**Background**

A consumer brand sells pool equipment to owners of private in-ground pools. Its customers want to stop vacuuming by hand, so it needs a corded robotic pool cleaner that drives over the floor, scrubs it and filters the water. A contract maker will build 60,000 a year.

**Goals**

- Clean floors with slopes of up to 1 in 3, at 10 m/min or more, in water up to 3 m deep.
- Filter 15 m³/h with clean filters.
- Hold at least 3 litres of leaves, sand and grit, or 1 kg wet. The owner empties it from above, without tools and without turning the robot over.
- Let the owner clear a blocked pump with one screwdriver, without opening any sealed space.
- Factory cost of no more than USD 180, without supply and cable.

**Constraints**

- At most 500 mm long, 450 mm wide and 320 mm high, and 9.5 kg dry.
- The lifting point bears 180 N, with the robot full of water. The cable's entry bears a haul of 85 N.
- The brand's poolside supply gives 24 V DC, 7.5 A steadily and 11 A for a few seconds. The robot may draw 130 W while cleaning.
- The supply's floating cable is 9.5 mm thick and ends in a two-pole, 16 A elbow plug with an M28 x 2 nut.
- Electrical parts are protected to IP68.
- Chlorinated and salt water, and strong sun.
- The maker is a plastics moulder with hand assembly. Its moulds take at most four side slides, and its assemblers don't shim or align parts by eye.

**Design reasoning**

## What the water asks for

A closed body of useful size would float. A tub of 337 x 258 x 180 mm displaces about 15 litres, or 150 N, against a weight of 82 N. So the hull floods, and only a small motor box stays dry. Four foam blocks trim the robot to an estimated 5 N heavy in water.

With so little weight, all of it should rest on driven surfaces. The other cases are 180 N at the handle, 85 N on the cable, and 0.3 bar on the box at 3 m.

## Where basket and pump go

| Choice | Taken | Alternative | Why it loses |
|---|---|---|---|
| Layout | basket behind the pump | basket above it | pump and duct reach about 245 mm over the floor; the 75 mm left under 320 mm would at least halve the height of the 148 mm mesh panels |
| Filter | basket lifted out through a lid | bag underneath | the robot must be turned over |
| Travel | two tracks | two driven wheels | part of the 5 N would rest on idle wheels |
| Steering | one gearmotor, turned by a side jet | a gearmotor per track | motor peaks of 8 + 1.9 + 1.9 = 11.8 A exceed the supply's 11 A, and it costs more |
| Pump | axial | centrifugal | 4.2 L/s at an estimated 0.07 bar and 2,800 rpm is a specific speed of about 230, in the axial range |

The cost aim decides the steering. A 2 W, 90 g gearmotor turns a diverter, where a second drive would need another 20 W, 400 g one.

## One motor for two tracks and two brushes

The gearmotor gives 1.1 N m at 125 rpm. Its 13-tooth pinion turns a 56-tooth ring inside the right front wheel. A second pinion in that ring turns the front brush, whose 8 mm hexagon shaft carries the torque across to the left wheel. The rear brush turns with the rear wheels. The front wheels turn at 125 x 13/56 = 29 rpm; 40 cogs of 10 mm a turn make 11.6 m/min.

| Axis | Needed | Given |
|---|---|---|
| Tracks | 1.6 N along a 1 in 3 slope (5 N x 0.32), plus drag | (1.1 - 0.5) x 56/13 = 2.6 N m, or 41 N in the tracks, before losses |
| Front brush | about 0.5 N m, estimated | same shaft speed as the drive, so 0.5 of its 1.1 N m |
| Impeller | about 0.25 N m, estimated | 0.25 N m rated, so no margin until measured; 0.5 N m peak |
| Diverter | journal friction, to be measured | 0.9 N m; 90 degrees in 1.6 s |

The tracks slip before the motor stalls. At its 2.1 N m peak a tooth carries 2.1/0.013 = 162 N. On an 11 mm face at module 2, with a form factor of 0.3, that is about 25 MPa, against a yield of about 60 MPa for acetal.

The tracks have no tensioner. They are moulded 0.7 % short, which gives 102 mm² x 0.007 x 42 MPa = 30 N in each run. Wet bearings are plain plastic ones, lubricated by the water.

## Drawing only through the filter

Water enters a 30 x 150 mm slot, passes a rubber duckbill into the basket, and leaves through four panels with about 0.067 m² of bare mesh. A frame round the basket, the duct's floor and a rubber flap on the drain windows close the other large openings to the pump.

The impeller is 72.8 mm across, with three blades and 0.7 to 0.8 mm at the tips. Above it a hood with one window turns inside the duct and opens the left, rear or right branch. The side jet acts about 70 mm ahead of the middle of the tracks. Its thrust is estimated at 6 N, so it turns the robot with 0.4 N m. Both tracks run at one speed, so in a turn they scrub lengthways as well as sideways, and resist with up to 0.5 x 5 N x 0.2 m = 0.5 N m. Suction under the inlet skirt adds to that, so turning on floors with good grip must be tested in a tank.

## Keeping the box dry and cool

At 3 m, water presses the cover onto its cord seal with 0.03 N/mm² x 108 x 196 mm = 635 N; ribs carry this to the box's rim, and 18 screws hold the cover down. The 3 mm cord lies in a 2.3 mm groove, squeezed by 23 %.

Each shaft leaves through a twin-lip seal. Seal and motor pilot sit in line in bored seats, so nobody aligns anything.

The pump motor takes 96 W and delivers 73 W. The other 23 W would collect in a plastic box, so an aluminium sink leads them through the cover into the impeller's inflow. At an estimated 0.35 K/W that costs 8 K.

## Materials and processes at 60,000 a year

This volume pays for a mould for nearly every shape. Outer walls get 1 degree of draft and bosses about 0.6.

| Pieces | Material | Process and what it asks |
|---|---|---|
| Hull, side frames, motor box, cover | PP-GF30 | moulded; box and cover seats then bored |
| Shells, lid, handle, grilles, side covers | ASA, for sun | moulded, walls of about 2.5 mm |
| Basket, ducts, well frame | PP | moulded; the basket's windows use all four slides |
| Wheels, pinions, diverter | acetal | moulded; teeth drafted |
| Impeller, shroud | PP-GF30 | moulded |
| Tracks | TPU | moulded endless |
| Brush sleeves | TPE | moulded in halves |
| Brush cores | ABS | extruded, sawn |
| Axles | stainless 316 | sawn hexagon bar |
| Skirt, duckbill, drain flap | EPDM | pressed |
| Motor plate, drive bracket | aluminium 5052 | stamped |
| Heat sink | aluminium 6061 | turned, hard anodised |

Bought parts include three motors, shaft seals, O-rings, the panel socket, cable gland, lamp, pins and screws.

## Handle, lid and cable

A trough welded under the handle closes its section and gives the fingers a 17 mm roll. The lid opens 100 degrees and rests on three horns 16 mm from its hinge.

The cable enters behind the handle. A saddle with one tooth presses it against two teeth on the nose, and it runs slack from there to its plug. Inside the box, leads have loops, so they are plugged in with the cover held 100 mm up.

## Building and servicing it

1. Build and close the motor box; add impeller, shroud and diverter.
2. Fit skirt, flap, floats, well frame, rear shell and side grilles to the hull.
3. Lower the motor unit in; add ducts, plug, nose, cable clamp and deck.
4. Fit side frames, brushes, pinions and wheels; stretch the tracks on and snap the covers home.
5. Add basket and lid.

To clear the impeller, the owner first unplugs the poolside supply, so that the pump can't start on a hand, then opens the lid, pulls the cable's bush out of the deck, removes two deck screws and two cap screws, and reaches down through the diverter. The dry box stays shut.

## Check against the brief

| Target | Verdict |
|---|---|
| 1 in 3 slope | pull is ample, 41 N against 1.6 N plus drag; grip on wet tile to be tested, and must pass 0.33 plus drag's share |
| 10 m/min | met: 11.6 |
| 3 m depth, IP68 | to be tested; creep may cut the cord's squeeze to about 17 % |
| 15 m³/h | missed: estimated at 14, to be confirmed in a tank; duckbill, rear duct and top grille must widen until the path resists at least 13 % less (1 - (14/15)²), which takes room from the lid's floats, so the centre of buoyancy must be worked out again; a faster pump would need 96 W x (15/14)³ = 118 W, or 144 W in all |
| 3 litres, 1 kg | volume met: about 4 litres; lifting 1 kg to be tested |
| Emptying from above, no tools | met: latch, lid, basket and its catch open by hand |
| Pump cleared with one screwdriver | four screws; reach through a 71 mm opening and between the guard's three spokes to be tried |
| 500 x 450 x 320 mm | met: 444 x 400 x 281 |
| 9.5 kg | met: 8.35 |
| 180 N lift | to be tested; handle estimated at 12 MPa |
| 85 N cable haul | to be tested |
| Supply and 130 W | steady supply met: 5.1 A of 7.5 A; 24 V x 5.1 A = 122 W is only 6 % under 130 W on estimated loads, and peaks of 10.2 A are 7 % under 11 A, so both must be measured |
| Cable and plug | met: 9.5 mm clamp, two-pole 16 A socket, M28 x 2 |
| Chlorine, salt, sun | to be tested; the latch spring is 304 and is a weak piece in salt water, so it must be wound from 316 wire and its stress checked again |
| Four slides, no shimming | basket uses all four, other moulds' slides still to be counted; no shimming: met by bored seats and pilots |
| USD 180 | not costed yet, due before release; served by the single drive, plastic bushes and tracks without tensioners |

Four more weak spots remain open:

- With the motor at its peak and both tracks held, each sees 71 N, more than the 60 N that slackens one run; a track that jams alone can see twice that. Cogs jumping at a stall must be tested. If they jump, each run needs over 142/2 = 71 N after creep; a lower current limit can't replace that, as for a track that jams alone it would have to hold the motor under 0.9 N m, less than its rated 1.1 N m.
- A push of 20 N on the open lid's edge puts about 340 N on its horns; their strength must be worked out, and their reach lengthened if they fail.
- The centre of buoyancy lies only an estimated 9 mm over the centre of mass. The righting moment, at most 77 N x 9 mm = 0.7 N m, must be compared with the cable's pull, and foam moved up if it is short.
- The side jet's 0.4 N m has no margin over the tracks' 0.5 N m where the floor grips well, so the robot can't turn on the spot there. It should still swing round as it slides, since the jet's 6 N passes the 0.5 x 5 N = 2.5 N that holds the tracks sideways; the skirt's suction eats into that, and the tank must show what is left. To turn on the spot, the side ports must sit over 0.5 N m / 6 N = 83 mm ahead, not 70, and further still to beat the skirt's suction.

The model that follows still lacks the wider water path, the side ports further ahead and the 316 spring. The first two change moulds and hold up its release; the spring can be swapped any time before the first batch.

design.py (build123d, millimetres) builds the pieces and their assembly, and ends with product, the parts list, where each made piece names the folder of its shop programs. Its other words: bodies: what moves as one, the first standing still; joins: how the copies of a body hold; joints: a tree, each at 0 in the pose drawn; after: joints that move first; holds_by: the pair that keeps a setting, or hand, or load; stops: copies that meet at the end of a range; couples: gears, screws, belts and cables; rolls: how it runs on the floor; springs: their two ends; cables: drawn only; order: each copy with the way it comes from, and how far; show: about six seconds of the product at work; comes_out: pulls right out; along: threaded on before the wire is fixed; limbs: a latch, tab or flap that bends as part of its piece; yearly: how many are made in a year; spec: the ratings, loads, sizes and flows of such a product; drives: what moves each axis; tools: tool points with their payload. Part 1 of 4:

FILE: design.py
"""Corded robotic pool cleaner: two tracks on one drive, two brushes, an axial pump with a jet diverter, a top-loading basket."""
import math
from functools import cache

from build123d import *

# x is forward, y to the left, z up. Hull, shells and ducts share the product's origin.

CUT = Mode.SUBTRACT
COMMON = Mode.INTERSECT
WALL = 2.5
THICK_WALL = 3
DRAFT = 1
FINE_DRAFT = 0.6
SEAM = 0.8


def slope(angle):
    return math.tan(math.radians(angle))


def polar(radius, angle):
    return radius * math.cos(math.radians(angle)), radius * math.sin(math.radians(angle))


def sides(*spots):
    """The spots (x, y, ...) and their twins on the right."""
    return [(s[0], way * s[1], *s[2:]) for s in spots for way in (1, -1)]


# Thread-forming screws of 3.5 mm in their bosses
PILOT_D = 2.95
CLEAR_D = 4
BOSS_D = 7.6
WELL_D = 9

# Tracks and axles
TRACK_PITCH = 10
TRACK_TEETH = 98
FRONT_TEETH = 40
REAR_TEETH = 20
TRACK_BAND = 3
TREAD_HIGH = 3.5
COG_HIGH = 4.3
TRACK_STRETCH = 0.007  # 7 mm on its length, and about 30 N in each run
RIM_IN = TRACK_BAND / 2 + COG_HIGH + 3.2  # from a wheel's pitch circle to the inside of its rim
TRACK_IN = 162
TRACK_OUT = 196
COG_OUT = 191
FRONT_R = FRONT_TEETH * TRACK_PITCH / math.tau
REAR_R = REAR_TEETH * TRACK_PITCH / math.tau
FRONT_X = 152
REAR_X = -185
FRONT_Z = FRONT_R + TRACK_BAND / 2 + TREAD_HIGH
REAR_Z = REAR_R + TRACK_BAND / 2 + TREAD_HIGH
WHEELBASE = math.hypot(FRONT_X - REAR_X, FRONT_Z - REAR_Z)
RAKE = math.degrees(math.atan2(FRONT_Z - REAR_Z, FRONT_X - REAR_X))
HALF_WIDTH = 200

# Ring gears in the front wheels and their pinions
MODULE = 2
RING_TEETH = 56
PINION_TEETH = 13
GEAR_SHIFT = 0.3
GEAR_IN = 147
GEAR_OUT = 158.5
DRIVE_PINION_OUT = GEAR_OUT - 0.5
MESH_R = MODULE * (RING_TEETH - PINION_TEETH) / 2
BRUSH_ANGLE = -58
DRIVE_ANGLE = 135
BRUSH_X, BRUSH_Z, _ = Vector(FRONT_X, FRONT_Z) + polar(MESH_R, BRUSH_ANGLE)
DRIVE_X, DRIVE_Z, _ = Vector(FRONT_X, FRONT_Z) + polar(MESH_R, DRIVE_ANGLE)

# Flanks, in level sections: height, tail, nose, half width, widening toward the nose, fullness of tail and nose
FLANK = [
    (72, -211, 201, 157, 0, 4.5, 4.3),
    (108, -209, 199, 155.5, 0, 4.5, 4.3),
    (144, -207, 197, 154, 0, 4.4, 4.3),
    (180, -202, 194, 151, 0, 4.2, 4.3),
    (216, -193, 190, 144.5, 0.01, 3.8, 4.2),
    (252, -180, 186, 130.5, 0.07, 3.3, 4.1),
    (288, -160, 180, 104, 0.18, 2.8, 3.8),
]
# Hand scoop in the nose, in the same sections
SCOOP = [
    (110, 208, 330, 70, 0, 3.2, 3),
    (120, 196, 330, 94, 0, 3.7, 3),
    (135, 184, 330, 111, 0, 4.1, 3),
    (156, 172, 330, 122, 0, 4.5, 3),
    (180, 161, 330, 128, 0, 4.8, 3),
    (206, 150, 330, 131, 0, 5, 3),
    (234, 140, 330, 132, 0, 5, 3),
]
SCOOP_BLEND = 4
# Crown, in cross sections: x, height on the centre line, fall at CROWN_Y, fullness
CROWN_Y = 130
CROWN = [
    (-215, 257, 22, 2), (-165, 269, 19, 2), (-115, 275.5, 16, 2), (-60, 279, 14, 2), (0, 281, 13, 2), (55, 280, 13, 2),
    (100, 274.5, 12.5, 2.2), (132, 264, 10, 3), (158, 253, 22, 4.4), (182, 239, 44, 4.8), (206, 218, 60, 4.6),
]
# The deck leaves the crown and dips toward the handle; the handle's underside is an arch
DECK = [(35, 280.5, 13, 2), (60, 279.5, 13, 2), (85, 277, 13, 2.1), (110, 268, 8, 2.6), (135, 252, -3, 3)]
ARCH = [(124, 252, 95, 6), (146, 248, 68, 6), (168, 241, 38, 6), (184, 235, 30, 6)]
# Flared skirt over the tracks: x, and the half width that it has at SKIRT_Z
SKIRT_Z = 130
SKIRT_SLOPE = 0.6
SKIRT = [(-150, 138), (-105, 158), (-60, 167), (-15, 163), (25, 159), (70, 161.5), (115, 160.5), (160, 146)]
# Seams in the side view
LID_SEAM = [(-230, 226), (-150, 225), (-122, 222), (-102, 218.5), (-92, 217.5), (-80, 218), (-10, 224), (30, 227.5), (58, 228)]
HEM = [(-230, 158), (-180, 156), (-138, 149), (-58, 130), (-10, 113.5), (20, 117.5), (95, 131.5), (144, 136)]
NOSE_SEAM = [(58, 228), (68, 224), (80, 214), (97, 198), (114, 180), (129, 160), (144, 136)]
NOSE_HEM = [(144, 136), (156, 131), (166, 116), (177, 102), (187, 95), (194, 91), (199, 88), (230, 88)]
GRILLE = [(-10, 221), (15, 224), (40, 226), (57, 226), (67, 222), (79, 212), (112, 178), (109, 172), (48, 161), (-4, 172), (-10, 196)]
GRILLE_NOTCH = [(-11, 240), (-11, 196), (-5, 171), (48, 160), (110, 171), (116, 182), (116, 240)]
LOUVRES = [
    [(-14, 205), (28, 209), (53, 208), (69, 199), (100, 168)],
    [(-14, 193), (30, 197), (52, 195), (67, 185), (84, 163)],
    [(-12, 182), (28, 185), (48, 182), (60, 174), (72, 160)],
    [(-6, 172), (14, 175), (32, 174), (46, 168), (56, 158)],
]
GRILLE_PROUD = 1.2
GRILLE_DEEP = 7
GRILLE_RIM = 4
GRILLE_BLEND = 1.2
GRILLE_RAMPS = [((22, 144.4, 195), (0.2, 1, 0.17)), ((70, 145.9, 181), (0.03, 1, 0.42))]  # a point on each, and its normal
GRILLE_SCREWS = [(3.5, 189), (95, 177)]
WINDOW_Z = 108
WINDOW_HALF = 25
WINDOW_HIGH = 11
WINDOW_X = 199.5
# Seams in the plan, left half
LID_EDGE = [(83, 0), (83, 50), (80, 54), (73, 58), (70, 64), (65, 127), (55, 150), (55, 190)]
OPENING = [(40, 123), (95, 123), (128, 124), (240, 124)]
HANDLE_X = 131
HANDLE_FRONT = [(176, 0), (175, 55), (171, 90), (167, 109), (160, 121), (150, 123.4), (HANDLE_X, 123.4)]
HANDLE_BLEND = 2
# Grip under the handle, in sections: y, the handle's front, height of the roll's middle and of the floor's back
GRIP = [(0, 176, 238.5, 252.5), (55, 175, 238, 252), (90, 171, 236, 250), (109, 167, 234.5, 247)]
GRIP_R = 8.5
GRIP_HALF = 107.5
GRIP_SEAM = WALL + 0.03  # the weld, under the handle's top
HANDLE_SCREWS = sides((139, 113.5), (148.8, 113.5))
LATCH_PLAN = [(85, 49), (102, 39)]
TOP_GRILLE = [(-112, 27), (-158, 40)]
SLITS = [
    [(-114, 42), (-90, 52), (-56, 59)],
    [(-122, 50), (-94, 64), (-58, 73)],
    [(-133, 57), (-103, 75), (-61, 85)],
    [(-144, 64), (-113, 84), (-69, 96)],
]
SLIT_WIDE = 2
LEDGE_X = 124
LEDGE_Z = 222
CABLE_AT = (116, 74)
CABLE_D = 9.5
CABLE_NOTCH = [(102, 62), (145, 51), (145, 87), (102, 87)]
BUSH_Z = 252
# Clamp on the cable under the deck
CLAMP_Z = 238.5
CLAMP_HIGH = 11
CLAMP_SPAN = 23
CLAMP_BITE = 0.9
CLAMP_YS = [CABLE_AT[1] + way * CLAMP_SPAN / 2 for way in (1, -1)]

# Lid hinge and latch
HINGE = (-190.5, 232)
KNUCKLE_R = 5.5
KNUCKLE_WIDE = 4.4
KNUCKLE_PLAY = 0.4
HINGE_PITCH = 2 * (KNUCKLE_WIDE + KNUCKLE_PLAY)
LUG_YS = [k * HINGE_PITCH for k in range(-3, 4)]
KNUCKLE_YS = [y + HINGE_PITCH / 2 for y in LUG_YS[:-1]]
HINGE_PIN = (4, 30)
HORN_REACH = 16
HORN_TIP = (4.75, 5.6)  # over the hinge, 4 short of the reach and at it
LID_OPEN = 100
LATCH_AT = (81, 270)
LATCH_OPEN = 14
LATCH_SEAT_Z = 258
LATCH_SCREWS = sides((68, 26))
SPRING_X = 70
SPRING_D = 6
SPRING_WIRE = 0.55
SPRING_FITTED = 8
SHELF_Z = 251
BARB_HIGH = 7
BARB_FOOT = 1.8  # the lead-in starts this far ahead of the shelf's edge
DECK_SCREWS = sides((51, 112))
TOP_GRILLE_Z = 260.5
TOP_GRILLE_SCREWS = sides((-104, 14))
CHANNEL_Z = 228
CHANNEL = [(6.5, 37), (-110, 37), (-164, 47)]
CHANNEL_SCREWS = sides((-18, 80, 260), (-122, 91, 246))
TAIL_SCREWS = sides((-171.5, 2 * HINGE_PITCH, CHANNEL_Z))
LID_FLOAT = (-90, 23, -41.5, 20, 15)  # its edges from the front screw's well, and half its height

# Hull: tail, nose, half width and corner at the rim, and its side view between the brushes
HULL = (-171, 166, 129, 45)
FLOOR_Z = 20
RIM_Z = 200
BELLY = [(-200, 78), (-160.5, 78), (-140, 46), (-139, FLOOR_Z), (138, FLOOR_Z), (139, 50), (158, 69), (200, 69), (200, 250), (-200, 250)]
RIB_PITCH = 6.5
RIB_Z = 78
# Its inside and underside
DUCT_Z = 182
BOW = [(120, DUCT_Z), (150, DUCT_Z), (162, 156)]
BOW_CUT = [(BOW[0][0] - 0.4, 210), *BOW, (210, BOW[-1][1]), (210, 210)]
SIDE_PORT = (24, 84)
COLLAR_Z = 31.5
WELL = (-138, 2, 115, 6)
WELL_RAMP = 20
BOW_LIP_Z = 134
NOSE_SCREWS = sides((171.5, 24), (171.5, 68))
CHEEK_SCREWS = sides((108, 133.5))
CHEEK_Z = 220
SPRUE_X = 6
SHELL_SCREWS = sides((-28, 132), (-174.5, 62))
ARM_SCREW = (80, 172)
ARM_Y = 137.8
EAR_Z = 166
FRAME_SCREWS = [(-120, 34), (-120, 56), (76, 36), (74, 88), (116, 60)]
FRAME_PILOTS = FRAME_SCREWS[-2:]
INLET = (-68, 30, 150)
SKIRT_SCREWS = sides((-96, 60), (-40, 60))
DRAIN_SCREWS = [(-164.5, y) for y in (-60, 0, 60)]
SPIGOT_D = 5.6
SKIRT_SEAT_Z = FLOOR_Z - 1.8
FLAP_SEAT_Z = RIB_Z - 1.3
DRAIN_YS = [-66, -44, -22, 0, 22, 44, 66]
GUIDE_XS = (-100, -36)
GUIDE_Y = 70
GUIDE_PLAY = 1

# Side frames, covers and brushes
FRAME_Y = 142
FRAME_OUT = FRAME_Y + THICK_WALL
GUARD_R = 62
STUB_D = 20
STUB_ROOT = 156.7
PEDESTAL_R = 26
HUB_RIBS = (155, 177, 205)
HUB_END = 185.5
JOURNAL_D = 14
BUSH_D = 18
BUSH_LONG = 7
BUSH_SEAT = 5.4
REAR_BUSH_Y = 160
REAR_HUB_MID = 170
AXLE_AF = 8
FRONT_AXLE_HALF = GEAR_OUT - 2.5
REAR_AXLE_HALF = HUB_END
AXLE_CHAMFER = 1
AXLE_TAP = (4, 10, 14)
PEGS = [(85, 16), (85, -16), (240, 24), (240, -24)]
COVER_IN = TRACK_BAND / 2 + 1.6
PEG_D = 11
SOCKET_Y = 178
SOCKET_STEP = 162
TRIM_AT = 165
TRIM = (80, 40, 4)
TRIM_SCREWS = (-52, 52)
BRUSH_HALF = 137
BRUSH_FINS = 14
FIN_BITE = 1.2  # the soft fins reach this far past the tread, and the floor bends them back
FIN = (1.7, 1, -14, -5.1)  # thickness at root and tip, and their angles
FIN_EASE = 3  # the fins' corners are eased
CORE_AF = 36

# Motor box, pump and ducts
BOX = (41, 149, 98, 18)
BOX_FLOOR = 30
BOX_TOP = 124
COVER_TOP = BOX_TOP + THICK_WALL
BOX_FLANGE = (11, 4.5)  # its width and thickness
BOX_ROWS = (-66, -33, 0, 33, 66)
# The cover's screws, each with the angle at which it stands off the wall
BOX_SCREWS = [(x, y, angle) for x, angle in ((34, 180), (156, 0)) for y in BOX_ROWS]
BOX_SCREWS += [(x, way * y, way * angle) for x, y, angle in ((41, 98, 135), (72, 105, 90), (102, 105, 90), (149, 98, 45)) for way in (1, -1)]
BOX_FEET = sides((58, 55), (116, 60))
CORD_D = 3
GROOVE_DEEP = 2.3
SHAFT_D = 8
SEAL_D = 16
SEAL_HIGH = 7
SEAT_D = 15.97
SEAL_TOP = COVER_TOP + SEAL_HIGH
LEAD_IN = (0.5, 1)  # at the mouth of a seat, across and along
MOTOR_PILOT = 12
STEER_PILOT = 8
PILOT_PLAY = 0.05
DRIVE_FACE = -88
DRIVE_SEAL_Y = -99
DRIVE_MOUTH_Y = DRIVE_SEAL_Y - SEAL_HIGH
DRIVE_END = -123
DRIVE_BOLTS = [polar(17.5, a) for a in (45, 135, 225, 315)]
BRACKET_Z = 44
BRACKET_SCREWS = [(72, -76), (90, -76)]
SHEET = 2
BRACKET = [(64, BRACKET_Z + 2 * SHEET), (100, BRACKET_Z + 2 * SHEET), (100, 58), (140, 78), (140, 118), (64, 118)]
BRACKET_FOOT = 16
PLATE_CORNER = 4
PUMP_X = 76
MOTOR_FACE = 114
PUMP_BOLTS = [polar(19, a) for a in (45, 135, 225, 315)]
PLATE = [(49, -20), (67, -44), (86, -44), (98, -14), (120, -8), (139, 22), (135, 46), (102, 59), (49, 39)]
PLATE_SCREWS = [(76, -36), (56, 32), (113, 7), (98, 50)]
PLATE_TOP = MOTOR_FACE + SHEET
SINK_D = 52
SINK_BORE = SINK_D + 0.1
SINK_HIGH = SEAL_TOP - PLATE_TOP
SINK_FLANGE = (57, 3)  # diameter and thickness
SINK_GROOVE = (49, 8, 2.7)  # for an O-ring 49 x 2: diameter, height over the plate, width
SINK_POCKET = (8.5, 3.5)  # over the head of a motor screw
SINK_HOLE = MOTOR_PILOT + 0.1  # the anodising closes it by 0.05
IMPELLER_Z = 147
IMPELLER_HIGH = 19
PUMP_SHAFT = IMPELLER_Z + IMPELLER_HIGH - 3.2 - MOTOR_FACE
IMPELLER_BOSS_R = 7
IMPELLER_HUB = (15, 5)  # radius, and height of its lower edge
BLADES = 3
BLADE_Z = 7.5  # of the leading edge
BLADE_WRAP = 85
BLADE_PITCH = (22, 58)  # at the leading and the trailing edge
BLADE_THICK = (3, 2, 0.8)  # at the root, at the tip and along both edges
BLADE_FORM = [(0, 0), (0.08, 0.55), (0.25, 0.95), (0.5, 0.95), (0.75, 0.6), (1, 0)]  # share of the chord, and of the thickness
SHROUD_R = 37
TIP_GAP = 0.6
IMPELLER_R = SHROUD_R - TIP_GAP
SHROUD_Z = (150, 173.8)
SHROUD_FOOT_Z = 140
SHROUD_FEET = (70, 158, 202, 290)
SHROUD_FOOT_R = 45
DUCT_LUGS = (0, 132, 228)
DUCT_LUG_R = 52
HOOD_R = 38.5
HOOD_Z = (174, 240)
HOOD_MODULE = 1.5
HOOD_TEETH = 56
HOOD_PINION_TEETH = 18
HOOD_GEAR_HIGH = 7
HOOD_MOUTH_R = 35.6
HOOD_STOP = 8
HOOD_ANGLE = 35
HOOD_REACH = polar(HOOD_MODULE * (HOOD_TEETH + HOOD_PINION_TEETH) / 2, HOOD_ANGLE)
STEER_AT = (PUMP_X + HOOD_REACH[0], HOOD_REACH[1])
STEER_BOLTS = [(0, 8.5), (0, -8.5)]
STEER_SHAFT_D = 6
STEER_END = 150
STEER_JOURNAL = (11.6, DUCT_Z + 6)  # diameter and top
DUCT_TOP = 243
CAP_R = 40
CAP_DEEP = 7
CAP_SCREWS = sides((PUMP_X, 47))
MOUTH_X = 7.5
SIDE_BRANCH = [(100.5, 33), (81, 133), (25, 133), (51.5, 33)]
REAR_BRANCH = [(PUMP_X, 29), (46, 29), (MOUTH_X, 37)]
GLAND_AT = (120, 82)
GLAND_Z = COVER_TOP + 1.5
GLAND_THREAD = 12
PLUG_AT = (CABLE_AT[0], -CABLE_AT[1])
PLUG_TURN = 70
PLUG_ELBOW = (30, 13)  # its reach, and its height over the socket
TURRET_Z = DUCT_Z - 3.2
TURRET_D = 42
SOCKET_TOP = TURRET_Z + 20
SOCKET_D = 28
SOCKET_THREAD = 8
LOCKNUT = 5
BOARD = (51, 33, 74, 56)
BOARD_Z = 46
BOARD_THICK = 1.6
BOARD_CORNER = 4
PLUGS = {"J1": (57, 49), "J2": (19, 49), "J3": (46, 5.5), "J4": (69, 26), "J5": (24, 5.5)}
BOARD_HOLE_D = 3.7
BOARD_HOLES = [(5, 5), (69, 5), (5, 51), (69, 51)]
FLOAT = (16, 102, 85.8)

# Filter basket
BASKET = (-135, -1, 104, 6)
DOOR_Z = 33
BASKET_Z = (DOOR_Z + WALL, 227.5)
BASKET_FLANGE_Z = 213
BASKET_X = (BASKET[0] + BASKET[1]) / 2
PANEL_Z = 128
PANEL_HIGH = 148
LONG_PANEL = 176
SHORT_PANEL = 104
MESH = 0.5
MESH_INSET = 2.5
PANEL_FLANGE = 2.6
MESH_Z = -PANEL_FLANGE / 2
BAIL_Z = 220
BASKET_LIFT = 410
WEDGES = (56.5, 93)  # from the basket's middle, along its short and its long walls
DOOR = (BASKET[0] + 1, BASKET[1] - 1, BASKET[2] + 2, 5)
DOOR_RIM = (2, 7)  # thickness and height
DOOR_RIBS = (-66, -33, 0, 33, 66)
DOOR_HINGE = (107, 41)
DOOR_OPEN = 190
DOOR_EYES = 44
EYE_R = 4.5
EYE_PIN = (3, 10)
CATCH_Z = 51
CATCH_WIDE = 30
CATCH_LEAF = 1.6
CATCH_BITE = 2
CATCH_HOOK = 0.4 + CATCH_BITE - BASKET[2]
CATCH_FLARE = 6.6
CATCH_TOP = CATCH_Z + 13
CATCH_OPEN = 10
VALVE_HIGH = 46
VALVE_WALL = 1.2
VALVE_SLIT = 0.05  # a knife's cut, finer than the mesh


def both(half):
    """A closed outline from its left half."""
    return [*half, *((x, -y) for x, y in reversed(half) if y)]


def shifted(line, dx=0, dy=0):
    return [(x + dx, y + dy) for x, y in line]


def grown(outline, by):
    """A polygon with each side moved outward."""
    corners = [Vector(*p) for p in outline]
    way = math.copysign(1, sum(a.cross(b).Z for a, b in zip(corners, corners[1:] + corners[:1])))
    normals = [(b - a).cross(Vector(0, 0, way)).normalized() for a, b in zip(corners, corners[1:] + corners[:1])]
    moved = [p + (m + n) * (by / (1 + m.dot(n))) for p, m, n in zip(corners, normals[-1:] + normals, normals)]
    return [(p.X, p.Y) for p in moved]


def level(z):
    return Plane.XY.offset(z)


def side_view(y):
    """The plane of x and z at y; its normal points to the right, -y."""
    return Plane.XZ.offset(-y)


def prism(plane, outline, depth, draft=0, radius=0):
    """A polygon drawn out from a plane; it narrows by the draft."""
    with BuildPart() as solid:
        for z in (0, depth) if draft else (0,):
            less = abs(z) * slope(draft)
            with BuildSketch(plane.offset(z)) as section:
                with BuildLine():
                    Polyline(*grown(outline, -less), close=True)
                make_face()
                if radius:
                    fillet(section.vertices(), max(radius - less, 0.2))
        if draft:
            loft(ruled=True)
        else:
            extrude(amount=depth, dir=plane.z_dir)
    return solid.part


def across(outline, y0=-250, y1=250):
    """A side view's outline drawn across the robot."""
    return prism(side_view(y1), outline, y1 - y0)


def block(x0, x1, y0, y1, z0, z1, draft=0, radius=0):
    """A block that has these sizes at z0 and narrows toward z1."""
    return prism(level(z0), [(x0, y0), (x1, y0), (x1, y1), (x0, y1)], z1 - z0, draft, radius)


def rod(start, end, d, draft=0):
    """A round of diameter d at its start that narrows toward its end."""
    way = Vector(end) - Vector(start)
    plane = Plane(start, z_dir=way)
    if draft:
        return Solid.make_cone(d / 2, d / 2 - way.length * slope(draft), way.length, plane)
    return Solid.make_cylinder(d / 2, way.length, plane)


def post(x, y, z0, z1, d, draft=0):
    return rod((x, y, z0), (x, y, z1), d, draft)


def turned(*profile):
    """A profile of (radius, z) turned about z."""
    with BuildPart() as solid:
        with BuildSketch(Plane.XZ):
            with BuildLine():
                Polyline(*profile, close=True)
            make_face()
        revolve(axis=Axis.Z)
    return solid.part


def tub(plan, z0, z1, grow=0, draft=DRAFT):
    """A rounded box whose plan (tail, nose, half width, corner) holds at z0."""
    tail, nose, half, corner = plan
    return block(tail - grow, nose + grow, -half - grow, half + grow, z0, z1, draft, corner + grow)


def strip(plane, path, wide, depth, draft=DRAFT):
    """A curved rib along a path on a plane; it narrows by the draft."""
    line = Edge.make_spline([Vector(*p) for p in path])
    wires = []
    for half, z in ((wide / 2, 0), (wide / 2 - abs(depth) * slope(draft), depth)):
        left, right = ([line @ (k / 6) + (line % (k / 6)).cross(Vector(0, 0, way)) * half + Vector(0, 0, z) for k in range(7)] for way in (1, -1))
        arcs = [[Edge.make_three_point_arc(*side[k:k + 3]) for k in (0, 2, 4)] for side in (left, right[::-1])]
        wires.append(plane * Wire([*arcs[0], Edge.make_line(left[-1], right[-1]), *arcs[1], Edge.make_line(right[0], left[0])]))
    return Solid.make_loft(wires, ruled=True)


def boss(x, y, mouth, root):
    """A screw boss that thickens from its mouth toward its root."""
    return post(x, y, mouth, root, BOSS_D, -FINE_DRAFT)


def pilot(x, y, mouth, depth):
    return post(x, y, mouth - math.copysign(0.1, depth), mouth + depth, PILOT_D, FINE_DRAFT)


def collar(x, y, floor, mouth):
    """A socket with a lead-in that locates the end of a screw boss."""
    r, high = BOSS_D / 2 + 0.05, mouth - floor
    return Pos(x, y, floor) * turned((r, 0), (r + 2.5, 0), (r + 2.4, high), (r + 0.7, high), (r + 0.05, 0.7 * high))


def seat(floor, mouth, d):
    """A bore for a seal or a pilot, with a lead-in at its mouth."""
    way, (wide, long) = Vector(mouth) - Vector(floor), LEAD_IN
    return Plane(floor, z_dir=way) * turned((0, 0), (d / 2, 0), (d / 2, way.length - long), (d / 2 + wide, way.length), (0, way.length))


def oval(row, turn):
    """The point of a level section at a turn from its tail."""
    z, tail, nose, half, widening, *full = row
    c, s = -math.cos(turn), math.sin(turn)
    n = full[c > 0]
    reach = (abs(c) ** n + abs(s) ** n) ** (-1 / n)
    x = (nose - tail) / 2 * c * reach
    return Vector((nose + tail) / 2 + x, (half + widening * x) * s * reach, z)


def smooth(curve, stations):
    """Cubic arcs that follow a curve from station to station without a kink."""
    way = lambda t, step: (curve(t + 0.01) - curve(t - 0.01)) * (step / 0.06)
    return [Edge.make_bezier(curve(a), curve(a) + way(a, b - a), curve(b) - way(b, b - a), curve(b)) for a, b in zip(stations, stations[1:])]


def stack(rows, inset):
    """A loft through level sections, each set in from the surface by inset."""
    wires = []
    for k, row in enumerate(rows):
        below, above = rows[max(k - 1, 0)], rows[min(k + 1, len(rows) - 1)]

        def section(turn):
            normal = (oval(above, turn) - oval(below, turn)).cross(oval(row, turn + 0.01) - oval(row, turn - 0.01)).normalized()
            flat = Vector(normal.X, normal.Y, 0)
            return oval(row, turn) - flat * (inset / flat.length ** 2)

        wires.append(Wire(smooth(section, [math.tau * (i + 0.5) / 20 for i in range(21)])))
    return Solid.make_loft(wires)


@cache
def flank(inset=0):
    return stack(FLANK, inset)


@cache
def scoop(inset=0):
    return stack(SCOOP, -inset)


def vault(rows, inset, half=165):
    """A loft through cross sections with a crowned top, set down from the surface by inset."""
    high = lambda row, y: row[1] - row[2] * (abs(y) / CROWN_Y) ** row[3]
    wires = []
    for k, row in enumerate(rows):
        before, after = rows[max(k - 1, 0)], rows[min(k + 1, len(rows) - 1)]

        def section(y):
            rise, lean = (high(after, y) - high(before, y)) / (after[0] - before[0]), high(row, y + 0.5) - high(row, y - 0.5)
            return Vector(row[0], y, high(row, y) - inset * math.hypot(1, rise, lean))

        corners = [section(half), (row[0], half, -inset), (row[0], -half, -inset), section(-half)]
        wires.append(Wire([*smooth(section, [half * i / 3 for i in (-3, -1, 1, 3)]), *(Edge.make_line(a, b) for a, b in zip(corners, corners[1:]))]))
    return Solid.make_loft(wires)


@cache
def crown(inset=0):
    return vault(CROWN, inset)


@cache
def deck_top(inset=0):
    return vault(DECK, inset, half=140)


@cache
def arch(inset=0):
    return vault(ARCH, inset, half=130)


@cache
def skirt(inset=0):
    low, high = 100 - inset, 195 - inset
    wires = []
    for x, half in SKIRT:
        half -= inset * math.hypot(1, SKIRT_SLOPE)
        foot, top = half + (SKIRT_Z - low) * SKIRT_SLOPE, half - (high - SKIRT_Z) * SKIRT_SLOPE
        wires.append(Wire.make_polygon([(x, foot, low), (x, top, high), (x, -top, high), (x, -foot, low)]))
    return Solid.make_loft(wires)


@cache
def dome(inset=0):
    """The body within flanks and crown."""
    with BuildPart() as body:
        add(flank(inset))
        add(crown(inset), mode=COMMON)
    return body.part


@cache
def waist(inset=0):
    """The body within flanks and skirt."""
    with BuildPart() as body:
        add(flank(inset))
        add(skirt(inset))
    return body.part


@cache
def snout(inset=0):
    """The body less the hand scoop, whose rim is blended on the outside."""
    with BuildPart() as body:
        add(dome(inset))
        add(scoop(inset), mode=CUT)
        if not inset:
            fillet(body.edges(Select.NEW).filter_by_position(Axis.Z, 0, SCOOP[-1][0] - 0.5), SCOOP_BLEND)
    return body.part


def lid_plan(grow=0, z0=229, draft=0):
    return prism(level(z0), grown(both([*LID_EDGE, (-240, 190)]), grow), 300 - z0, draft)


def opening(z0=LEDGE_Z):
    return prism(level(z0), grown(both(OPENING), (z0 - LEDGE_Z) * slope(FINE_DRAFT)), 320 - z0, -FINE_DRAFT)


def under(line, rise=0):
    """All that lies under a line of the side view."""
    return across([*shifted(line, 0, rise), (line[-1][0], 0), (line[0][0], 0)])


def shell_wells(grow=0):
    return [post(x, y, RIM_Z + 2 * WALL - grow, 240, WELL_D + 2 * grow, -DRAFT) for x, y in SHELL_SCREWS]


def shell_mouth():
    return block(-147, 60, -WELL[2] - 4.7, WELL[2] + 4.7, 205, 240, -DRAFT, 12)


def shell_lugs():
    """Seven lugs between the lid's knuckles; the middle three have horns, on whose tips the open lid's wall lies."""
    x, z = HINGE
    foot, tip = 200, x - HORN_REACH
    half = KNUCKLE_WIDE / 2 + (z - foot) * slope(FINE_DRAFT)
    with BuildPart() as eyes:
        with BuildSketch(side_view(0)):
            with Locations(HINGE):
                Circle(KNUCKLE_R)
            Polygon((x - KNUCKLE_R - 0.4, foot), (x + KNUCKLE_R + 0.4, foot), (x + KNUCKLE_R, z), (x - KNUCKLE_R, z), align=None)
        extrude(amount=LUG_YS[-1] + KNUCKLE_WIDE, both=True)
    horn = across([(x, 150), (x, z - 4), (x - 4, z + 2), (tip + 4, z + HORN_TIP[0]), (tip, z + HORN_TIP[1]), (tip - 1, 150)]) - under(HEM)
    lugs = [eyes.part & block(x - 30, x + 30, y - half, y + half, foot, z + 20, FINE_DRAFT) for y in LUG_YS]
    return lugs + [horn & block(x - 30, x + 30, y - 2.3, y + 2.3, 150, z + 20, FINE_DRAFT) for y in LUG_YS[2:-2]]


def arm_ears():
    """Behind each grille an ear screws the shell's front arm to the hull."""
    x, z = ARM_SCREW
    ears = []
    for way in (1, -1):
        with BuildPart() as ear:
            add([block(x + a - 1.1, x + a + 1.1, way * (ARM_Y + 1), way * 160, EAR_Z + 3, EAR_Z - 16, FINE_DRAFT) for a in (-6.6, 6.6)])
            add(flank(1), mode=COMMON)
            add(across(GRILLE_NOTCH), mode=CUT)
            add([block(x - 8, x + 8, way * (ARM_Y - 0.05), way * (ARM_Y + WALL + 0.05), EAR_Z, end, FINE_DRAFT) for end in (EAR_Z - 16, z + 5)])
            add(block(x - CLEAR_D / 2, x + CLEAR_D / 2, 0, way * 160, z - CLEAR_D / 2, z + 6, -FINE_DRAFT), mode=CUT)
        ears.append(ear.part)
    return ears


def shell_outline():
    return [*LID_SEAM, *NOSE_SEAM[1:], *HEM[-2::-1]]


def make_shell():
    """Rear shell: flanks with the flared skirt, and a ledge under the lid that is screwed to the hull."""
    x, z = HINGE
    with BuildPart() as room:
        add(waist(WALL))
        add(under([*LID_SEAM, (200, LID_SEAM[-1][1])], -WALL), mode=COMMON)
        add(shell_wells(WALL), mode=CUT)
    with BuildPart() as shell:
        add(waist())
        add(across(shell_outline()), mode=COMMON)
        add(shell_lugs())
        add(room.part, mode=CUT)
        add([across(GRILLE_NOTCH), shell_mouth(), *shell_wells()], mode=CUT)
        add(arm_ears())
        add([post(a, b, RIM_Z, RIM_Z + 8, CLEAR_D) for a, b in SHELL_SCREWS] + [post(a, b, LEDGE_Z, CHANNEL_Z, WELL_D) for a, b, _ in TAIL_SCREWS], mode=CUT)
        add(rod((x, -50, z), (x, 50, z), HINGE_PIN[0] - 0.05), mode=CUT)
    return shell.part


def nose_outline():
    return [(40, 300), (40, 228.5), *shifted(NOSE_SEAM, SEAM, SEAM / 2), *NOSE_HEM[1:], (230, 300)]


def window_slot(grow=0, x0=190, x1=210, draft=0):
    half, high = WINDOW_HALF + grow, WINDOW_HIGH / 2 + grow
    outline = [(-half, WINDOW_Z - high), (half, WINDOW_Z - high), (half, WINDOW_Z + high), (-half, WINDOW_Z + high)]
    return prism(Plane.YZ.offset(x0), outline, x1 - x0, draft, 3 + grow)


def nose_tabs():
    """Two brackets that hang from the cheeks and carry the deck."""
    tabs = []
    for x, y in DECK_SCREWS:
        way, edge = math.copysign(1, y), OPENING[0][1]
        with BuildPart() as tab:
            add(block(x - 6, 82, way * (edge - 18), way * edge, SHELF_Z, SHELF_Z - WALL))
            add(block(67.5, 81.5, way * (edge - 3), way * (edge + 3.2), 275, SHELF_Z - WALL, FINE_DRAFT))
            add(post(x, y, SHELF_Z - 1, SHELF_Z - 13, BOSS_D + 0.4, DRAFT))
            add([pilot(x, y, SHELF_Z, -14), opening(SHELF_Z)], mode=CUT)
            add(crown(1), mode=COMMON)
        tabs.append(tab.part)
    return tabs


def ledge_gussets():
    """They carry the handle's screws into the scoop."""
    low = LEDGE_Z - WALL
    side = across([(127, low + 1), (129, low - 2), (168, low - 28), (190, low - 28), (190, low + 1)])
    return [block(120, 200, y - 1.1, y + 1.1, low + 1, low - 30, FINE_DRAFT) & side for _, y in sides((0, 107.5), (0, 119.5))]


def anchor_pilots():
    return [rod((CABLE_AT[0] - 0.1, y, CLAMP_Z), (LEDGE_X + 4, y, CLAMP_Z), PILOT_D, FINE_DRAFT) for y in CLAMP_YS]


def cable_anchor():
    """A post on the ledge with two teeth and two bosses for the cable's clamp; its webs run on under the ledge into the scoop."""
    x, y = CABLE_AT
    half, back = CLAMP_SPAN / 2 + 5, Plane.YZ.offset(LEDGE_X + 0.5)
    gusset = across([(x + 1, LEDGE_Z), (x + 1, LEDGE_Z - 4), (160, LEDGE_Z - 36), (160, LEDGE_Z)]) & snout(WALL - 1)
    with BuildPart() as anchor:
        add(block(LEDGE_X, LEDGE_X + 2.8, y - half, y + half, LEDGE_Z, CLAMP_Z + CLAMP_HIGH / 2, FINE_DRAFT))
        for z in (CLAMP_Z - 3.5, CLAMP_Z + 3.5):
            add(prism(back, [(y - 6, z - 1), (y + 6, z - 1), (y + 6, z + 1), (y - 6, z + 1)], x + CABLE_D / 2 - CLAMP_BITE - LEDGE_X - 0.5, 5))
        for side in CLAMP_YS:
            add(rod((x, side, CLAMP_Z), (LEDGE_X + 1, side, CLAMP_Z), BOSS_D, -FINE_DRAFT))
            add(prism(back, [(side - 1.3, LEDGE_Z - 0.2), (side + 1.3, LEDGE_Z - 0.2), (side + 1.3, CLAMP_Z), (side - 1.3, CLAMP_Z)], x + 0.5 - LEDGE_X, FINE_DRAFT))
            add(gusset & block(x, 160, side - 1.4, side + 1.4, LEDGE_Z, LEDGE_Z - 36, FINE_DRAFT))
        add(anchor_pilots(), mode=CUT)
    return anchor.part


def make_cable_clamp():
    """Saddle that presses the floating cable between its tooth and the two of the nose, so that no pull reaches the plug."""
    r, half = CABLE_D / 2, CLAMP_SPAN / 2 + 4.5
    with BuildPart() as clamp:
        add(block(-CLAMP_HIGH / 2, CLAMP_HIGH / 2, -half, half, 0, r + THICK_WALL, DRAFT, 2))
        add(block(-10, 10, -half, half, THICK_WALL, 10) - rod((-10, 0, 0), (10, 0, 0), CABLE_D + 2 * THICK_WALL - 0.2), mode=CUT)
        add(rod((-10, 0, 0), (10, 0, 0), CABLE_D), mode=CUT)
        add(block(-1, 1, -r + 0.5, r - 0.5, r + 1, r - CLAMP_BITE, 5))
        add([post(0, way * CLAMP_SPAN / 2, 0, 10, CLEAR_D) for way in (1, -1)], mode=CUT)
    return clamp.part


def make_nose():
    """Nose with its cheeks and the hand scoop; the handle and the cable's anchor stand on a ledge behind the scoop."""
    with BuildPart() as room:
        add(snout(WALL))
        add(block(LEDGE_X, 200, -121, 121, LEDGE_Z - WALL, LEDGE_Z + 5), mode=CUT)
        add([boss(x, y, BOW_LIP_Z + THICK_WALL, 175) for x, y in NOSE_SCREWS], mode=CUT)
        add([post(x, y, CHEEK_Z, 270, BOSS_D - 0.6, -FINE_DRAFT) for x, y in CHEEK_SCREWS], mode=CUT)
        add([block(x - 1, x + 1, y, y + math.copysign(15, y), CHEEK_Z, 270, -FINE_DRAFT) for x, y in CHEEK_SCREWS], mode=CUT)
        add(ledge_gussets(), mode=CUT)
    with BuildPart() as nose:
        add(snout())
        add(room.part, mode=CUT)
        add(across(nose_outline()), mode=COMMON)
        add([lid_plan(SEAM, 226), opening(), window_slot()], mode=CUT)
        add([*nose_tabs(), cable_anchor()])
        add([pilot(x, y, BOW_LIP_Z + THICK_WALL, 25) & snout(WALL) for x, y in NOSE_SCREWS], mode=CUT)
        add([pilot(x, y, CHEEK_Z, 31) & flank(WALL - 0.6) for x, y in CHEEK_SCREWS], mode=CUT)
        add([post(x, y, LEDGE_Z - 4, LEDGE_Z + 1, CLEAR_D) for x, y in HANDLE_SCREWS], mode=CUT)
    return nose.part


def handle_plan(grow=0, z0=LEDGE_Z):
    corner = len(HANDLE_FRONT) - 3
    with BuildPart() as plan:
        for z in (z0, 290):
            edge = grown(both(HANDLE_FRONT), grow - (z - LEDGE_Z) * slope(FINE_DRAFT))
            with BuildSketch(level(z)):
                with BuildLine():
                    Spline(*edge[-corner:], *edge[:corner + 1])
                    Polyline(*edge[corner:1 - corner])
                make_face()
        loft(ruled=True)
    return plan.part


def make_handle():
    """Carrying handle: an arch with blended edges; a rib beside each pair of bosses locates the grip."""
    with BuildPart() as room:
        add(handle_plan(-WALL, 200))
        add(crown(WALL), mode=COMMON)
        add([boss(x, y, LEDGE_Z - 1, 270) for x, y in HANDLE_SCREWS], mode=CUT)
        add([block(125, 185, y - 1.2, y + 1.2, 275, 215, FINE_DRAFT) for _, y in sides((0, GRIP_HALF + 1.8))], mode=CUT)
    with BuildPart() as handle:
        add(handle_plan())
        add(crown(), mode=COMMON)
        fillet(handle.edges(Select.NEW).filter_by(lambda edge: abs((edge @ 0 - edge @ 1).Y) > 20), HANDLE_BLEND)
        add(room.part, mode=CUT)
        add(arch(), mode=CUT)
        add([pilot(x, y, LEDGE_Z, 36) & crown(WALL) for x, y in HANDLE_SCREWS], mode=CUT)
    return handle.part


def grip_body(inset=0):
    """A round roll in front, and a floor that runs back from it and leaves room for the fingertips."""
    r, back, top = GRIP_R - inset, HANDLE_X + WALL + 0.7 + inset, 275
    with BuildPart() as body:
        for y, front, z, floor in sorted({(way * y, *rest) for y, *rest in GRIP for way in (1, -1)}):
            x = front - WALL - 0.8 - GRIP_R
            with BuildSketch(side_view(y)):
                with BuildLine():
                    ThreePointArc((x + r, z), (x, z - r), (x - r, z))
                    Polyline((x - r, z), (x - r - 0.4, z + 6 + 0.4 * inset), (x - GRIP_R - 4 + 0.5 * inset, z + 10 + inset), (back, floor + inset), (back - 0.3, top), (x + r + 0.5, top), (x + r, z))
                make_face()
        loft()
        add(block(120, 190, inset - GRIP_HALF, GRIP_HALF - inset, 220, top - 1, -FINE_DRAFT), mode=COMMON)
    return body.part


def make_handle_grip():
    """A trough, welded under the handle all round its rim: it closes the section, and gives the fingers a roll of 17 to hook."""
    with BuildPart() as grip:
        add(grip_body())
        add(grip_body(WALL), mode=CUT)
        add(crown(GRIP_SEAM), mode=COMMON)
    return grip.part


def latch_pocket(grow=0):
    floor = SHELF_Z + WALL
    with BuildPart() as pocket:
        add(prism(level(240), grown(both([(70, 57), *shifted(LATCH_PLAN, 0, 1.6), (120, 37)]), grow), 50, -DRAFT))
        add(across(grown([(60, floor), (98, floor), (124, 278), (124, 300), (60, 300)], grow)), mode=COMMON)
    return pocket.part


def bush_cup(grow=0):
    return prism(level(BUSH_Z - grow), grown(CABLE_NOTCH, grow), 40, -2, 9 + grow)


def cable_slot():
    x, y = CABLE_AT
    return block(x, x + 25, y - 5.8, y + 5.8, LEDGE_Z, 290, -FINE_DRAFT)


def deck_plan(grow=0, z0=LEDGE_Z + 0.3):
    edge = OPENING[0][1] - SEAM / 2
    return prism(level(z0), grown(both([(HANDLE_X - SEAM, edge - 2), (HANDLE_X - SEAM - 2, edge + 0.6), (95, edge), (44, edge)]), grow), 290 - z0, FINE_DRAFT)


def deck_room(wall=WALL):
    with BuildPart() as room:
        add(block(30, HANDLE_X - SEAM - wall - 0.4, -140, 140, 200, 290, FINE_DRAFT))
        add(deck_top(wall), mode=COMMON)
        add([lid_plan(SEAM + wall, SHELF_Z + WALL - wall, -FINE_DRAFT), latch_pocket(wall), bush_cup(wall)], mode=CUT)
    return room.part


def make_deck():
    """Deck between lid and handle, with the latch's pocket, a shelf under the lid and a notch for the cable that is open toward the handle."""
    with BuildPart() as deck:
        add(deck_plan())
        add(deck_top(), mode=COMMON)
        add([lid_plan(SEAM, SHELF_Z + WALL, -FINE_DRAFT), latch_pocket(), bush_cup()], mode=CUT)
        add(deck_room(), mode=CUT)
        add(block(85, 96, -26, 26, 245, 258), mode=CUT)
        add([post(*CABLE_AT, 245, 255, 15), cable_slot()], mode=CUT)
        add([post(x, y, 245, 255, CLEAR_D) for x, y in DECK_SCREWS], mode=CUT)
    return deck.part


def top_grille_plan(grow=0, z0=250, draft=0):
    return prism(level(z0), grown(both(TOP_GRILLE), grow), 290 - z0, draft, 8 + grow)


def lid_knuckles():
    x, z = HINGE
    web = [(x, z - KNUCKLE_R), (x + 6, z - KNUCKLE_R), (x + 6, z + KNUCKLE_R + 0.4), (x, z + KNUCKLE_R)]
    with BuildPart() as knuckles:
        for y in KNUCKLE_YS:
            with BuildSketch(side_view(y)):
                with Locations(HINGE):
                    Circle(KNUCKLE_R)
                Polygon(*web, align=None)
            extrude(amount=KNUCKLE_WIDE / 2 + 1, both=True)
    return knuckles.part


def lug_slots():
    """Room in the lid's wall for the shell's lugs."""
    x, z = HINGE
    half = KNUCKLE_WIDE / 2 + KNUCKLE_PLAY
    return [block(x - 10, x + 9, y - half, y + half, z + KNUCKLE_R + 0.7, z - 12, -FINE_DRAFT) for y in LUG_YS]


def make_lid():
    """Lid with four vent slits a side, the top outlet and a tongue for the latch."""
    x, z = LATCH_AT
    mouths = [(a, b, high + WALL) for a, b, high in CHANNEL_SCREWS + TAIL_SCREWS] + [(a, b, TOP_GRILLE_Z + WALL) for a, b in TOP_GRILLE_SCREWS]
    mouths += [(a, b, LATCH_SEAT_Z + 2) for a, b in LATCH_SCREWS]
    with BuildPart() as room:
        add(dome(WALL))
        add([boss(*mouth, 285) for mouth in mouths], mode=CUT)
        add([block(x - 3, x + 3, y - 1, y + 1, z + 2.2, 285) for y in (-13, 13)], mode=CUT)
        add(block(SPRING_X - 3, SPRING_X - 1, -6, 6, z + 1, 285), mode=CUT)
        add([block(HINGE[0], HINGE[0] + 24, y - 1.3, y + 1.3, CHANNEL_Z + WALL + 0.4, 285, -FINE_DRAFT) for y in KNUCKLE_YS], mode=CUT)
    with BuildPart() as lid:
        add(dome())
        add(under([*LID_SEAM, (200, LID_SEAM[-1][1])], SEAM), mode=CUT)
        add(room.part, mode=CUT)
        add(lid_knuckles())
        add(lug_slots(), mode=CUT)
        add(lid_plan(0, 200), mode=COMMON)
        add(top_grille_plan(0.3), mode=CUT)
        add([strip(level(280), [(a, way * b) for a, b in slit], SLIT_WIDE + 0.3, -18) for slit in SLITS for way in (1, -1)], mode=CUT)
        add([pilot(*mouth, 31) & crown(WALL - 0.7) for mouth in mouths], mode=CUT)
        add(rod((HINGE[0], -50, HINGE[1]), (HINGE[0], 50, HINGE[1]), HINGE_PIN[0] + 0.25), mode=CUT)
    return lid.part


def channel_walls(grow=0, z0=CHANNEL_Z + 1, draft=FINE_DRAFT):
    (front, half), *rest = CHANNEL
    return prism(level(z0), grown(both([(front + 10 * (grow < 0), half), *rest]), grow), 285 - z0, draft)


def channel_wells(grow=0):
    return [post(x, y, high + grow, CHANNEL_Z - 1 + grow, WELL_D + 2 * grow, -DRAFT) for x, y, high in CHANNEL_SCREWS]


def make_lid_channel():
    """Lid channel: it shuts the basket's mouth and leads the jet to the top outlet. Screwed to the hinge's ribs by its tail, it is the lid's backbone too."""
    tail, nose, half, _ = BASKET
    (front, _), _, (end, wide) = CHANNEL
    with BuildPart() as walls:
        add(channel_walls())
        add(channel_walls(-WALL, CHANNEL_Z, -FINE_DRAFT), mode=CUT)
        add(crown(WALL + 0.4), mode=COMMON)
    with BuildPart() as channel:
        with BuildSketch(level(CHANNEL_Z)):
            Polygon(*both([(front, half + 2), (tail - 3, half + 2), (tail - 3, wide + 6), (end - 1, wide + 1), (end - 13, KNUCKLE_YS[-1] + 6)]), align=None)
        extrude(amount=WALL, dir=(0, 0, 1))
        add([walls.part, *channel_wells(WALL)])
        add(channel_wells(), mode=CUT)
        add([post(x, y, high - 1, high + 5, CLEAR_D) for x, y, high in CHANNEL_SCREWS + TAIL_SCREWS], mode=CUT)
    return channel.part


def make_lid_float():
    """Closed-cell block on the lid's channel; it keeps the centre of buoyancy over the centre of mass."""
    *edges, half = LID_FLOAT
    with BuildPart() as foam:
        add([block(*edges, 0, way * half, DRAFT, 12) for way in (1, -1)])
        add([post(0, 0, 0, way * half, WELL_D + 2 * WALL + 1.4, -DRAFT) for way in (1, -1)], mode=CUT)
    return foam.part


def make_top_grille():
    """Rear outlet, screwed under the lid by a tab."""
    (front, _), (back, _) = TOP_GRILLE
    with BuildPart() as gaps:
        add(top_grille_plan(-WALL, TOP_GRILLE_Z - 1, -FINE_DRAFT))
        add([block(x - 0.9, x + 0.9, -50, 50, TOP_GRILLE_Z - 2, 292, FINE_DRAFT) for x in (back + (front - back) * (k + 0.2) / 6.4 for k in range(1, 6))], mode=CUT)
        add([block(back - 5, front + 5, y - 0.9, y + 0.9, TOP_GRILLE_Z - 2, 292, FINE_DRAFT) for y in (-11, 11)], mode=CUT)
    with BuildPart() as grille:
        add(top_grille_plan(0, TOP_GRILLE_Z, FINE_DRAFT))
        add(crown(-1), mode=COMMON)
        add(block(front - 2, front + 13, -19, 19, TOP_GRILLE_Z, TOP_GRILLE_Z + WALL, radius=1))
        add(gaps.part, mode=CUT)
        add([post(x, y, 255, 270, CLEAR_D) for x, y in TOP_GRILLE_SCREWS], mode=CUT)
    return grille.part


def hull_y(z):
    return HULL[2] - (RIM_Z - z) * slope(DRAFT)


@cache
def grille_ramps(inset=0):
    """The dish's floor rises toward its back and its lower edge, so that the louvres fade out there."""
    first, second = (Plane(point, x_dir=Vector(normal).cross(Vector(0, 0, 1)), z_dir=normal) * block(-150, 150, -90, 90, -inset, -70) for point, normal in GRILLE_RAMPS)
    return first + second

@cache
def make_left_grille():
    """Side outlet: four swept louvres in a dish that is open where the duct ends."""
    face = side_view(130)
    with BuildPart() as bays:
        add(prism(side_view(160), grown(GRILLE, -GRILLE_RIM + 0.4), 30, DRAFT))
        add([strip(face, louvre, 3.6, -31) for louvre in LOUVRES], mode=CUT)
    with BuildPart() as dish:
        add(block(-20, 120, 120, 170, 150, 235))
        add(flank(GRILLE_DEEP - WALL), mode=COMMON)
        add(grille_ramps())
        add(prism(side_view(160), [(27, 230), (80, 230), (80, 181), (27, 181)], 35, DRAFT), mode=CUT)
    with BuildPart() as hollow:
        add(prism(face, grown(GRILLE, -WALL), -30, DRAFT))
        add(grille_ramps(WALL), mode=COMMON)
        add(flank(WALL - GRILLE_PROUD), mode=COMMON)
    with BuildPart() as grille:
        add(prism(face, GRILLE, -30, DRAFT, 3))
        add(flank(-GRILLE_PROUD), mode=COMMON)
        fillet(grille.edges(Select.NEW), GRILLE_BLEND)
        add([flank(GRILLE_DEEP), hollow.part], mode=CUT)
        add(bays.part - dish.part, mode=CUT)
        for x, z in GRILLE_SCREWS:
            add(rod((x, hull_y(z), z), (x, 150, z), BOSS_D, -FINE_DRAFT) & grille_ramps(1))
            add(rod((x, hull_y(z) - 0.1, z), (x, hull_y(z) + 16, z), PILOT_D, FINE_DRAFT) & grille_ramps(2), mode=CUT)
    return grille.part


def make_right_grille():
    with BuildPart() as grille:
        add(make_left_grille())
        mirror(about=Plane.XZ, mode=Mode.REPLACE)
    return grille.part


def make_window():
    """Clear window in the nose; the lamp sits in a socket on its back."""
    back, floor = WINDOW_X - 5.5, WINDOW_X - 2.2
    with BuildPart() as window:
        add([window_slot(-0.04, back, WINDOW_X, FINE_DRAFT), window_slot(1.5, back, back + 1.8, DRAFT)])
        add(window_slot(-2, back - 0.5, floor, DRAFT), mode=CUT)
        add(rod((floor, 0, WINDOW_Z), (floor - 7.5, 0, WINDOW_Z), 9.6, DRAFT))
        add(rod((floor, 0, WINDOW_Z), (floor - 8, 0, WINDOW_Z), 6.15, -FINE_DRAFT), mode=CUT)
    return window.part


def make_latch():
    """Latch: lifting its front edge swings two barbs out from under the deck."""
    x, z = LATCH_AT
    back, catch = LATCH_PLAN[0][0], SHELF_Z - 0.5
    legs = [block(back - 5, back + 2.9, y - 4, y + 4, 290, catch - BARB_HIGH, FINE_DRAFT) for y in (-21, 21)]
    with BuildPart() as room:
        add(crown())
        add([*legs, block(back - 5, back + 2.9, -20, 20, 290, z - 2, FINE_DRAFT)], mode=CUT)
    with BuildPart() as barbs:
        add(across([(back + 2.8, catch), (back - 3, catch), (back - 3, catch - 1), (back + BARB_FOOT, catch - BARB_HIGH), (back + 2.8, catch - BARB_HIGH)]))
        add(legs[0] + legs[1], mode=COMMON)
    with BuildPart() as latch:
        add(prism(level(catch), both(LATCH_PLAN), 40, FINE_DRAFT, 1.5))
        add(crown(-2.8), mode=COMMON)
        add(room.part, mode=CUT)
        add(barbs.part)
        add(block(SPRING_X - 4, back + 1, -9, 9, z - 2, z + 1))
        add(rod((x, -16, z), (x, 16, z), 4))
        add(post(SPRING_X, 0, z - 1, z - 4, SPRING_D - 2 * SPRING_WIRE - 0.9, 5))
    return latch.part


def make_latch_seat():
    """It carries the latch's journals and its spring under the lid."""
    x, z = LATCH_AT
    floor = LATCH_SEAT_Z + 2
    with BuildPart() as carrier:
        with BuildSketch(level(LATCH_SEAT_Z)) as base:
            Polygon(*both([(x + 3, 14.7), (x, 15), (x - 6, 32), (x - 19, 32)]), align=None)
            with Locations(*LATCH_SCREWS):
                Circle(CLEAR_D / 2, mode=CUT)
        extrude(base.sketch, amount=2, dir=(0, 0, 1))
        for y in (-13, 13):
            add(block(x - 4.2, x + 3.7, y - 1.7, y + 1.7, LATCH_SEAT_Z, z + 1, FINE_DRAFT))
        add([rod((x, -20, z), (x, 20, z), 4.3), block(x - 2.15, x + 2.15, -20, 20, z, z + 5)], mode=CUT)
        add(post(SPRING_X, 0, floor, floor + 2, SPRING_D - 2 * SPRING_WIRE - 0.9, 5))
        tail = SPRING_X - 4 - x
        stop = z + tail * math.sin(math.radians(LATCH_OPEN)) - 2 * math.cos(math.radians(LATCH_OPEN))
        add([block(x + tail - 0.5, x + tail + 2, y - 1.5, y + 1.5, floor, stop, DRAFT) for y in (-7, 7)])
    return carrier.part


def make_cable_bush():
    """Grommet with a tapered strain relief."""
    bore = CABLE_D / 2
    with BuildPart() as bush:
        with BuildSketch(Plane.XZ):
            Polygon((bore, -6), (7.5, -6), (9.5, -3.5), (9.5, -WALL), (7.5, -WALL), (7.5, 0), (12, 0), (12, 3), (8, 4), (bore + 1, 8), (bore, 8), align=None)
        revolve(axis=Axis.Z)
    return bush.part


def hull_body(grow=0, top=RIM_Z):
    with BuildPart() as body:
        add(tub(HULL, top, 0, grow + (top - RIM_Z) * slope(DRAFT)))
        add(across(grown(BELLY, grow)), mode=COMMON)
    return body.part


def hull_ribs():
    """Upright ribs round the tail, along the sides and on the front corners."""
    tail, nose, half, corner = HULL
    spots = [(tail, RIB_PITCH * (k + 0.5), 180) for k in range(int((half - corner) / RIB_PITCH + 0.5))]
    spots += [(tail + corner + RIB_PITCH * (k + 0.5), half, 90) for k in range(19)]
    for x, angles in ((tail + corner, range(94, 180, 8)), (nose - corner, range(6, 80, 8))):
        spots += [(x + polar(corner, a)[0], half - corner + polar(corner, a)[1], a) for a in angles]
    ribs, top = [], RIM_Z - 1
    for x, y, angle in spots:
        for way in (1, -1):
            plane = Plane((x, way * y, top), x_dir=(*polar(1, way * angle), 0), z_dir=(0, 0, 1))
            section = Face(plane * Wire.make_polygon([(-0.6, -2.6), (1.6, -0.6), (1.6, 0.6), (-0.6, 2.6)]))
            ribs.append(Solid.extrude(section, (Vector(0, 0, 1) + plane.x_dir * slope(DRAFT)) * (RIB_Z + 0.5 - top)))
    return ribs


def inlet(z0, z1, grow=0, draft=FINE_DRAFT):
    x, wide, long = INLET
    return tub((x - wide / 2, x + wide / 2, long / 2, 3), z0, z1, grow, draft)


def drain_windows():
    return [block(-157, -143, y - 8, y + 8, 40, 82, -FINE_DRAFT, 2) for y in DRAIN_YS]


def side_ports():
    return block(*SIDE_PORT, -160, 160, DUCT_Z, 210, -FINE_DRAFT)


def lead_notch():
    return block(155, 170, -1.7, 1.7, BOW[-1][1] - 11, 170, -DRAFT)


def hull_side_holes(way):
    holes = [rod((x, way * 118, z), (x, way * 135, z), CLEAR_D) for x, z in GRILLE_SCREWS]
    return holes + [rod((DRIVE_X, -118, DRIVE_Z), (DRIVE_X, -135, DRIVE_Z), JOURNAL_D + 1)] * (way < 0)


def basket_guides():
    """Ribs whose ramps lead the basket's bottom from the hull's walls onto the inlet."""
    tail, nose, half = DOOR[0] - GUIDE_PLAY, DOOR[1] + GUIDE_PLAY, DOOR[2] + GUIDE_PLAY
    side = [(half - 0.2, FLOOR_Z), (half + 0.3, 60), (half + 20, 110), (half + 20, FLOOR_Z)]
    fore = [(nose - 0.2, FLOOR_Z), (nose + 0.1, 43), (nose + 15, 74), (nose + 17, 74), (nose + 18, FLOOR_Z)]
    aft = [(tail + 0.2, FLOOR_Z), (tail - 0.1, 43), (tail - 7, 54), (tail - 7, FLOOR_Z)]
    guides = []
    for way in (1, -1):
        ramps = prism(Plane.YZ, [(way * y, z) for y, z in side], -200)
        guides += [ramps & block(x - 1.7, x + 1.7, -140, 140, FLOOR_Z, 110, FINE_DRAFT) for x in GUIDE_XS]
        guides += [across(ramp_) & block(-200, 50, way * GUIDE_Y - 1.6, way * GUIDE_Y + 1.6, FLOOR_Z, 110, FINE_DRAFT) for ramp_ in (fore, aft)]
    return guides
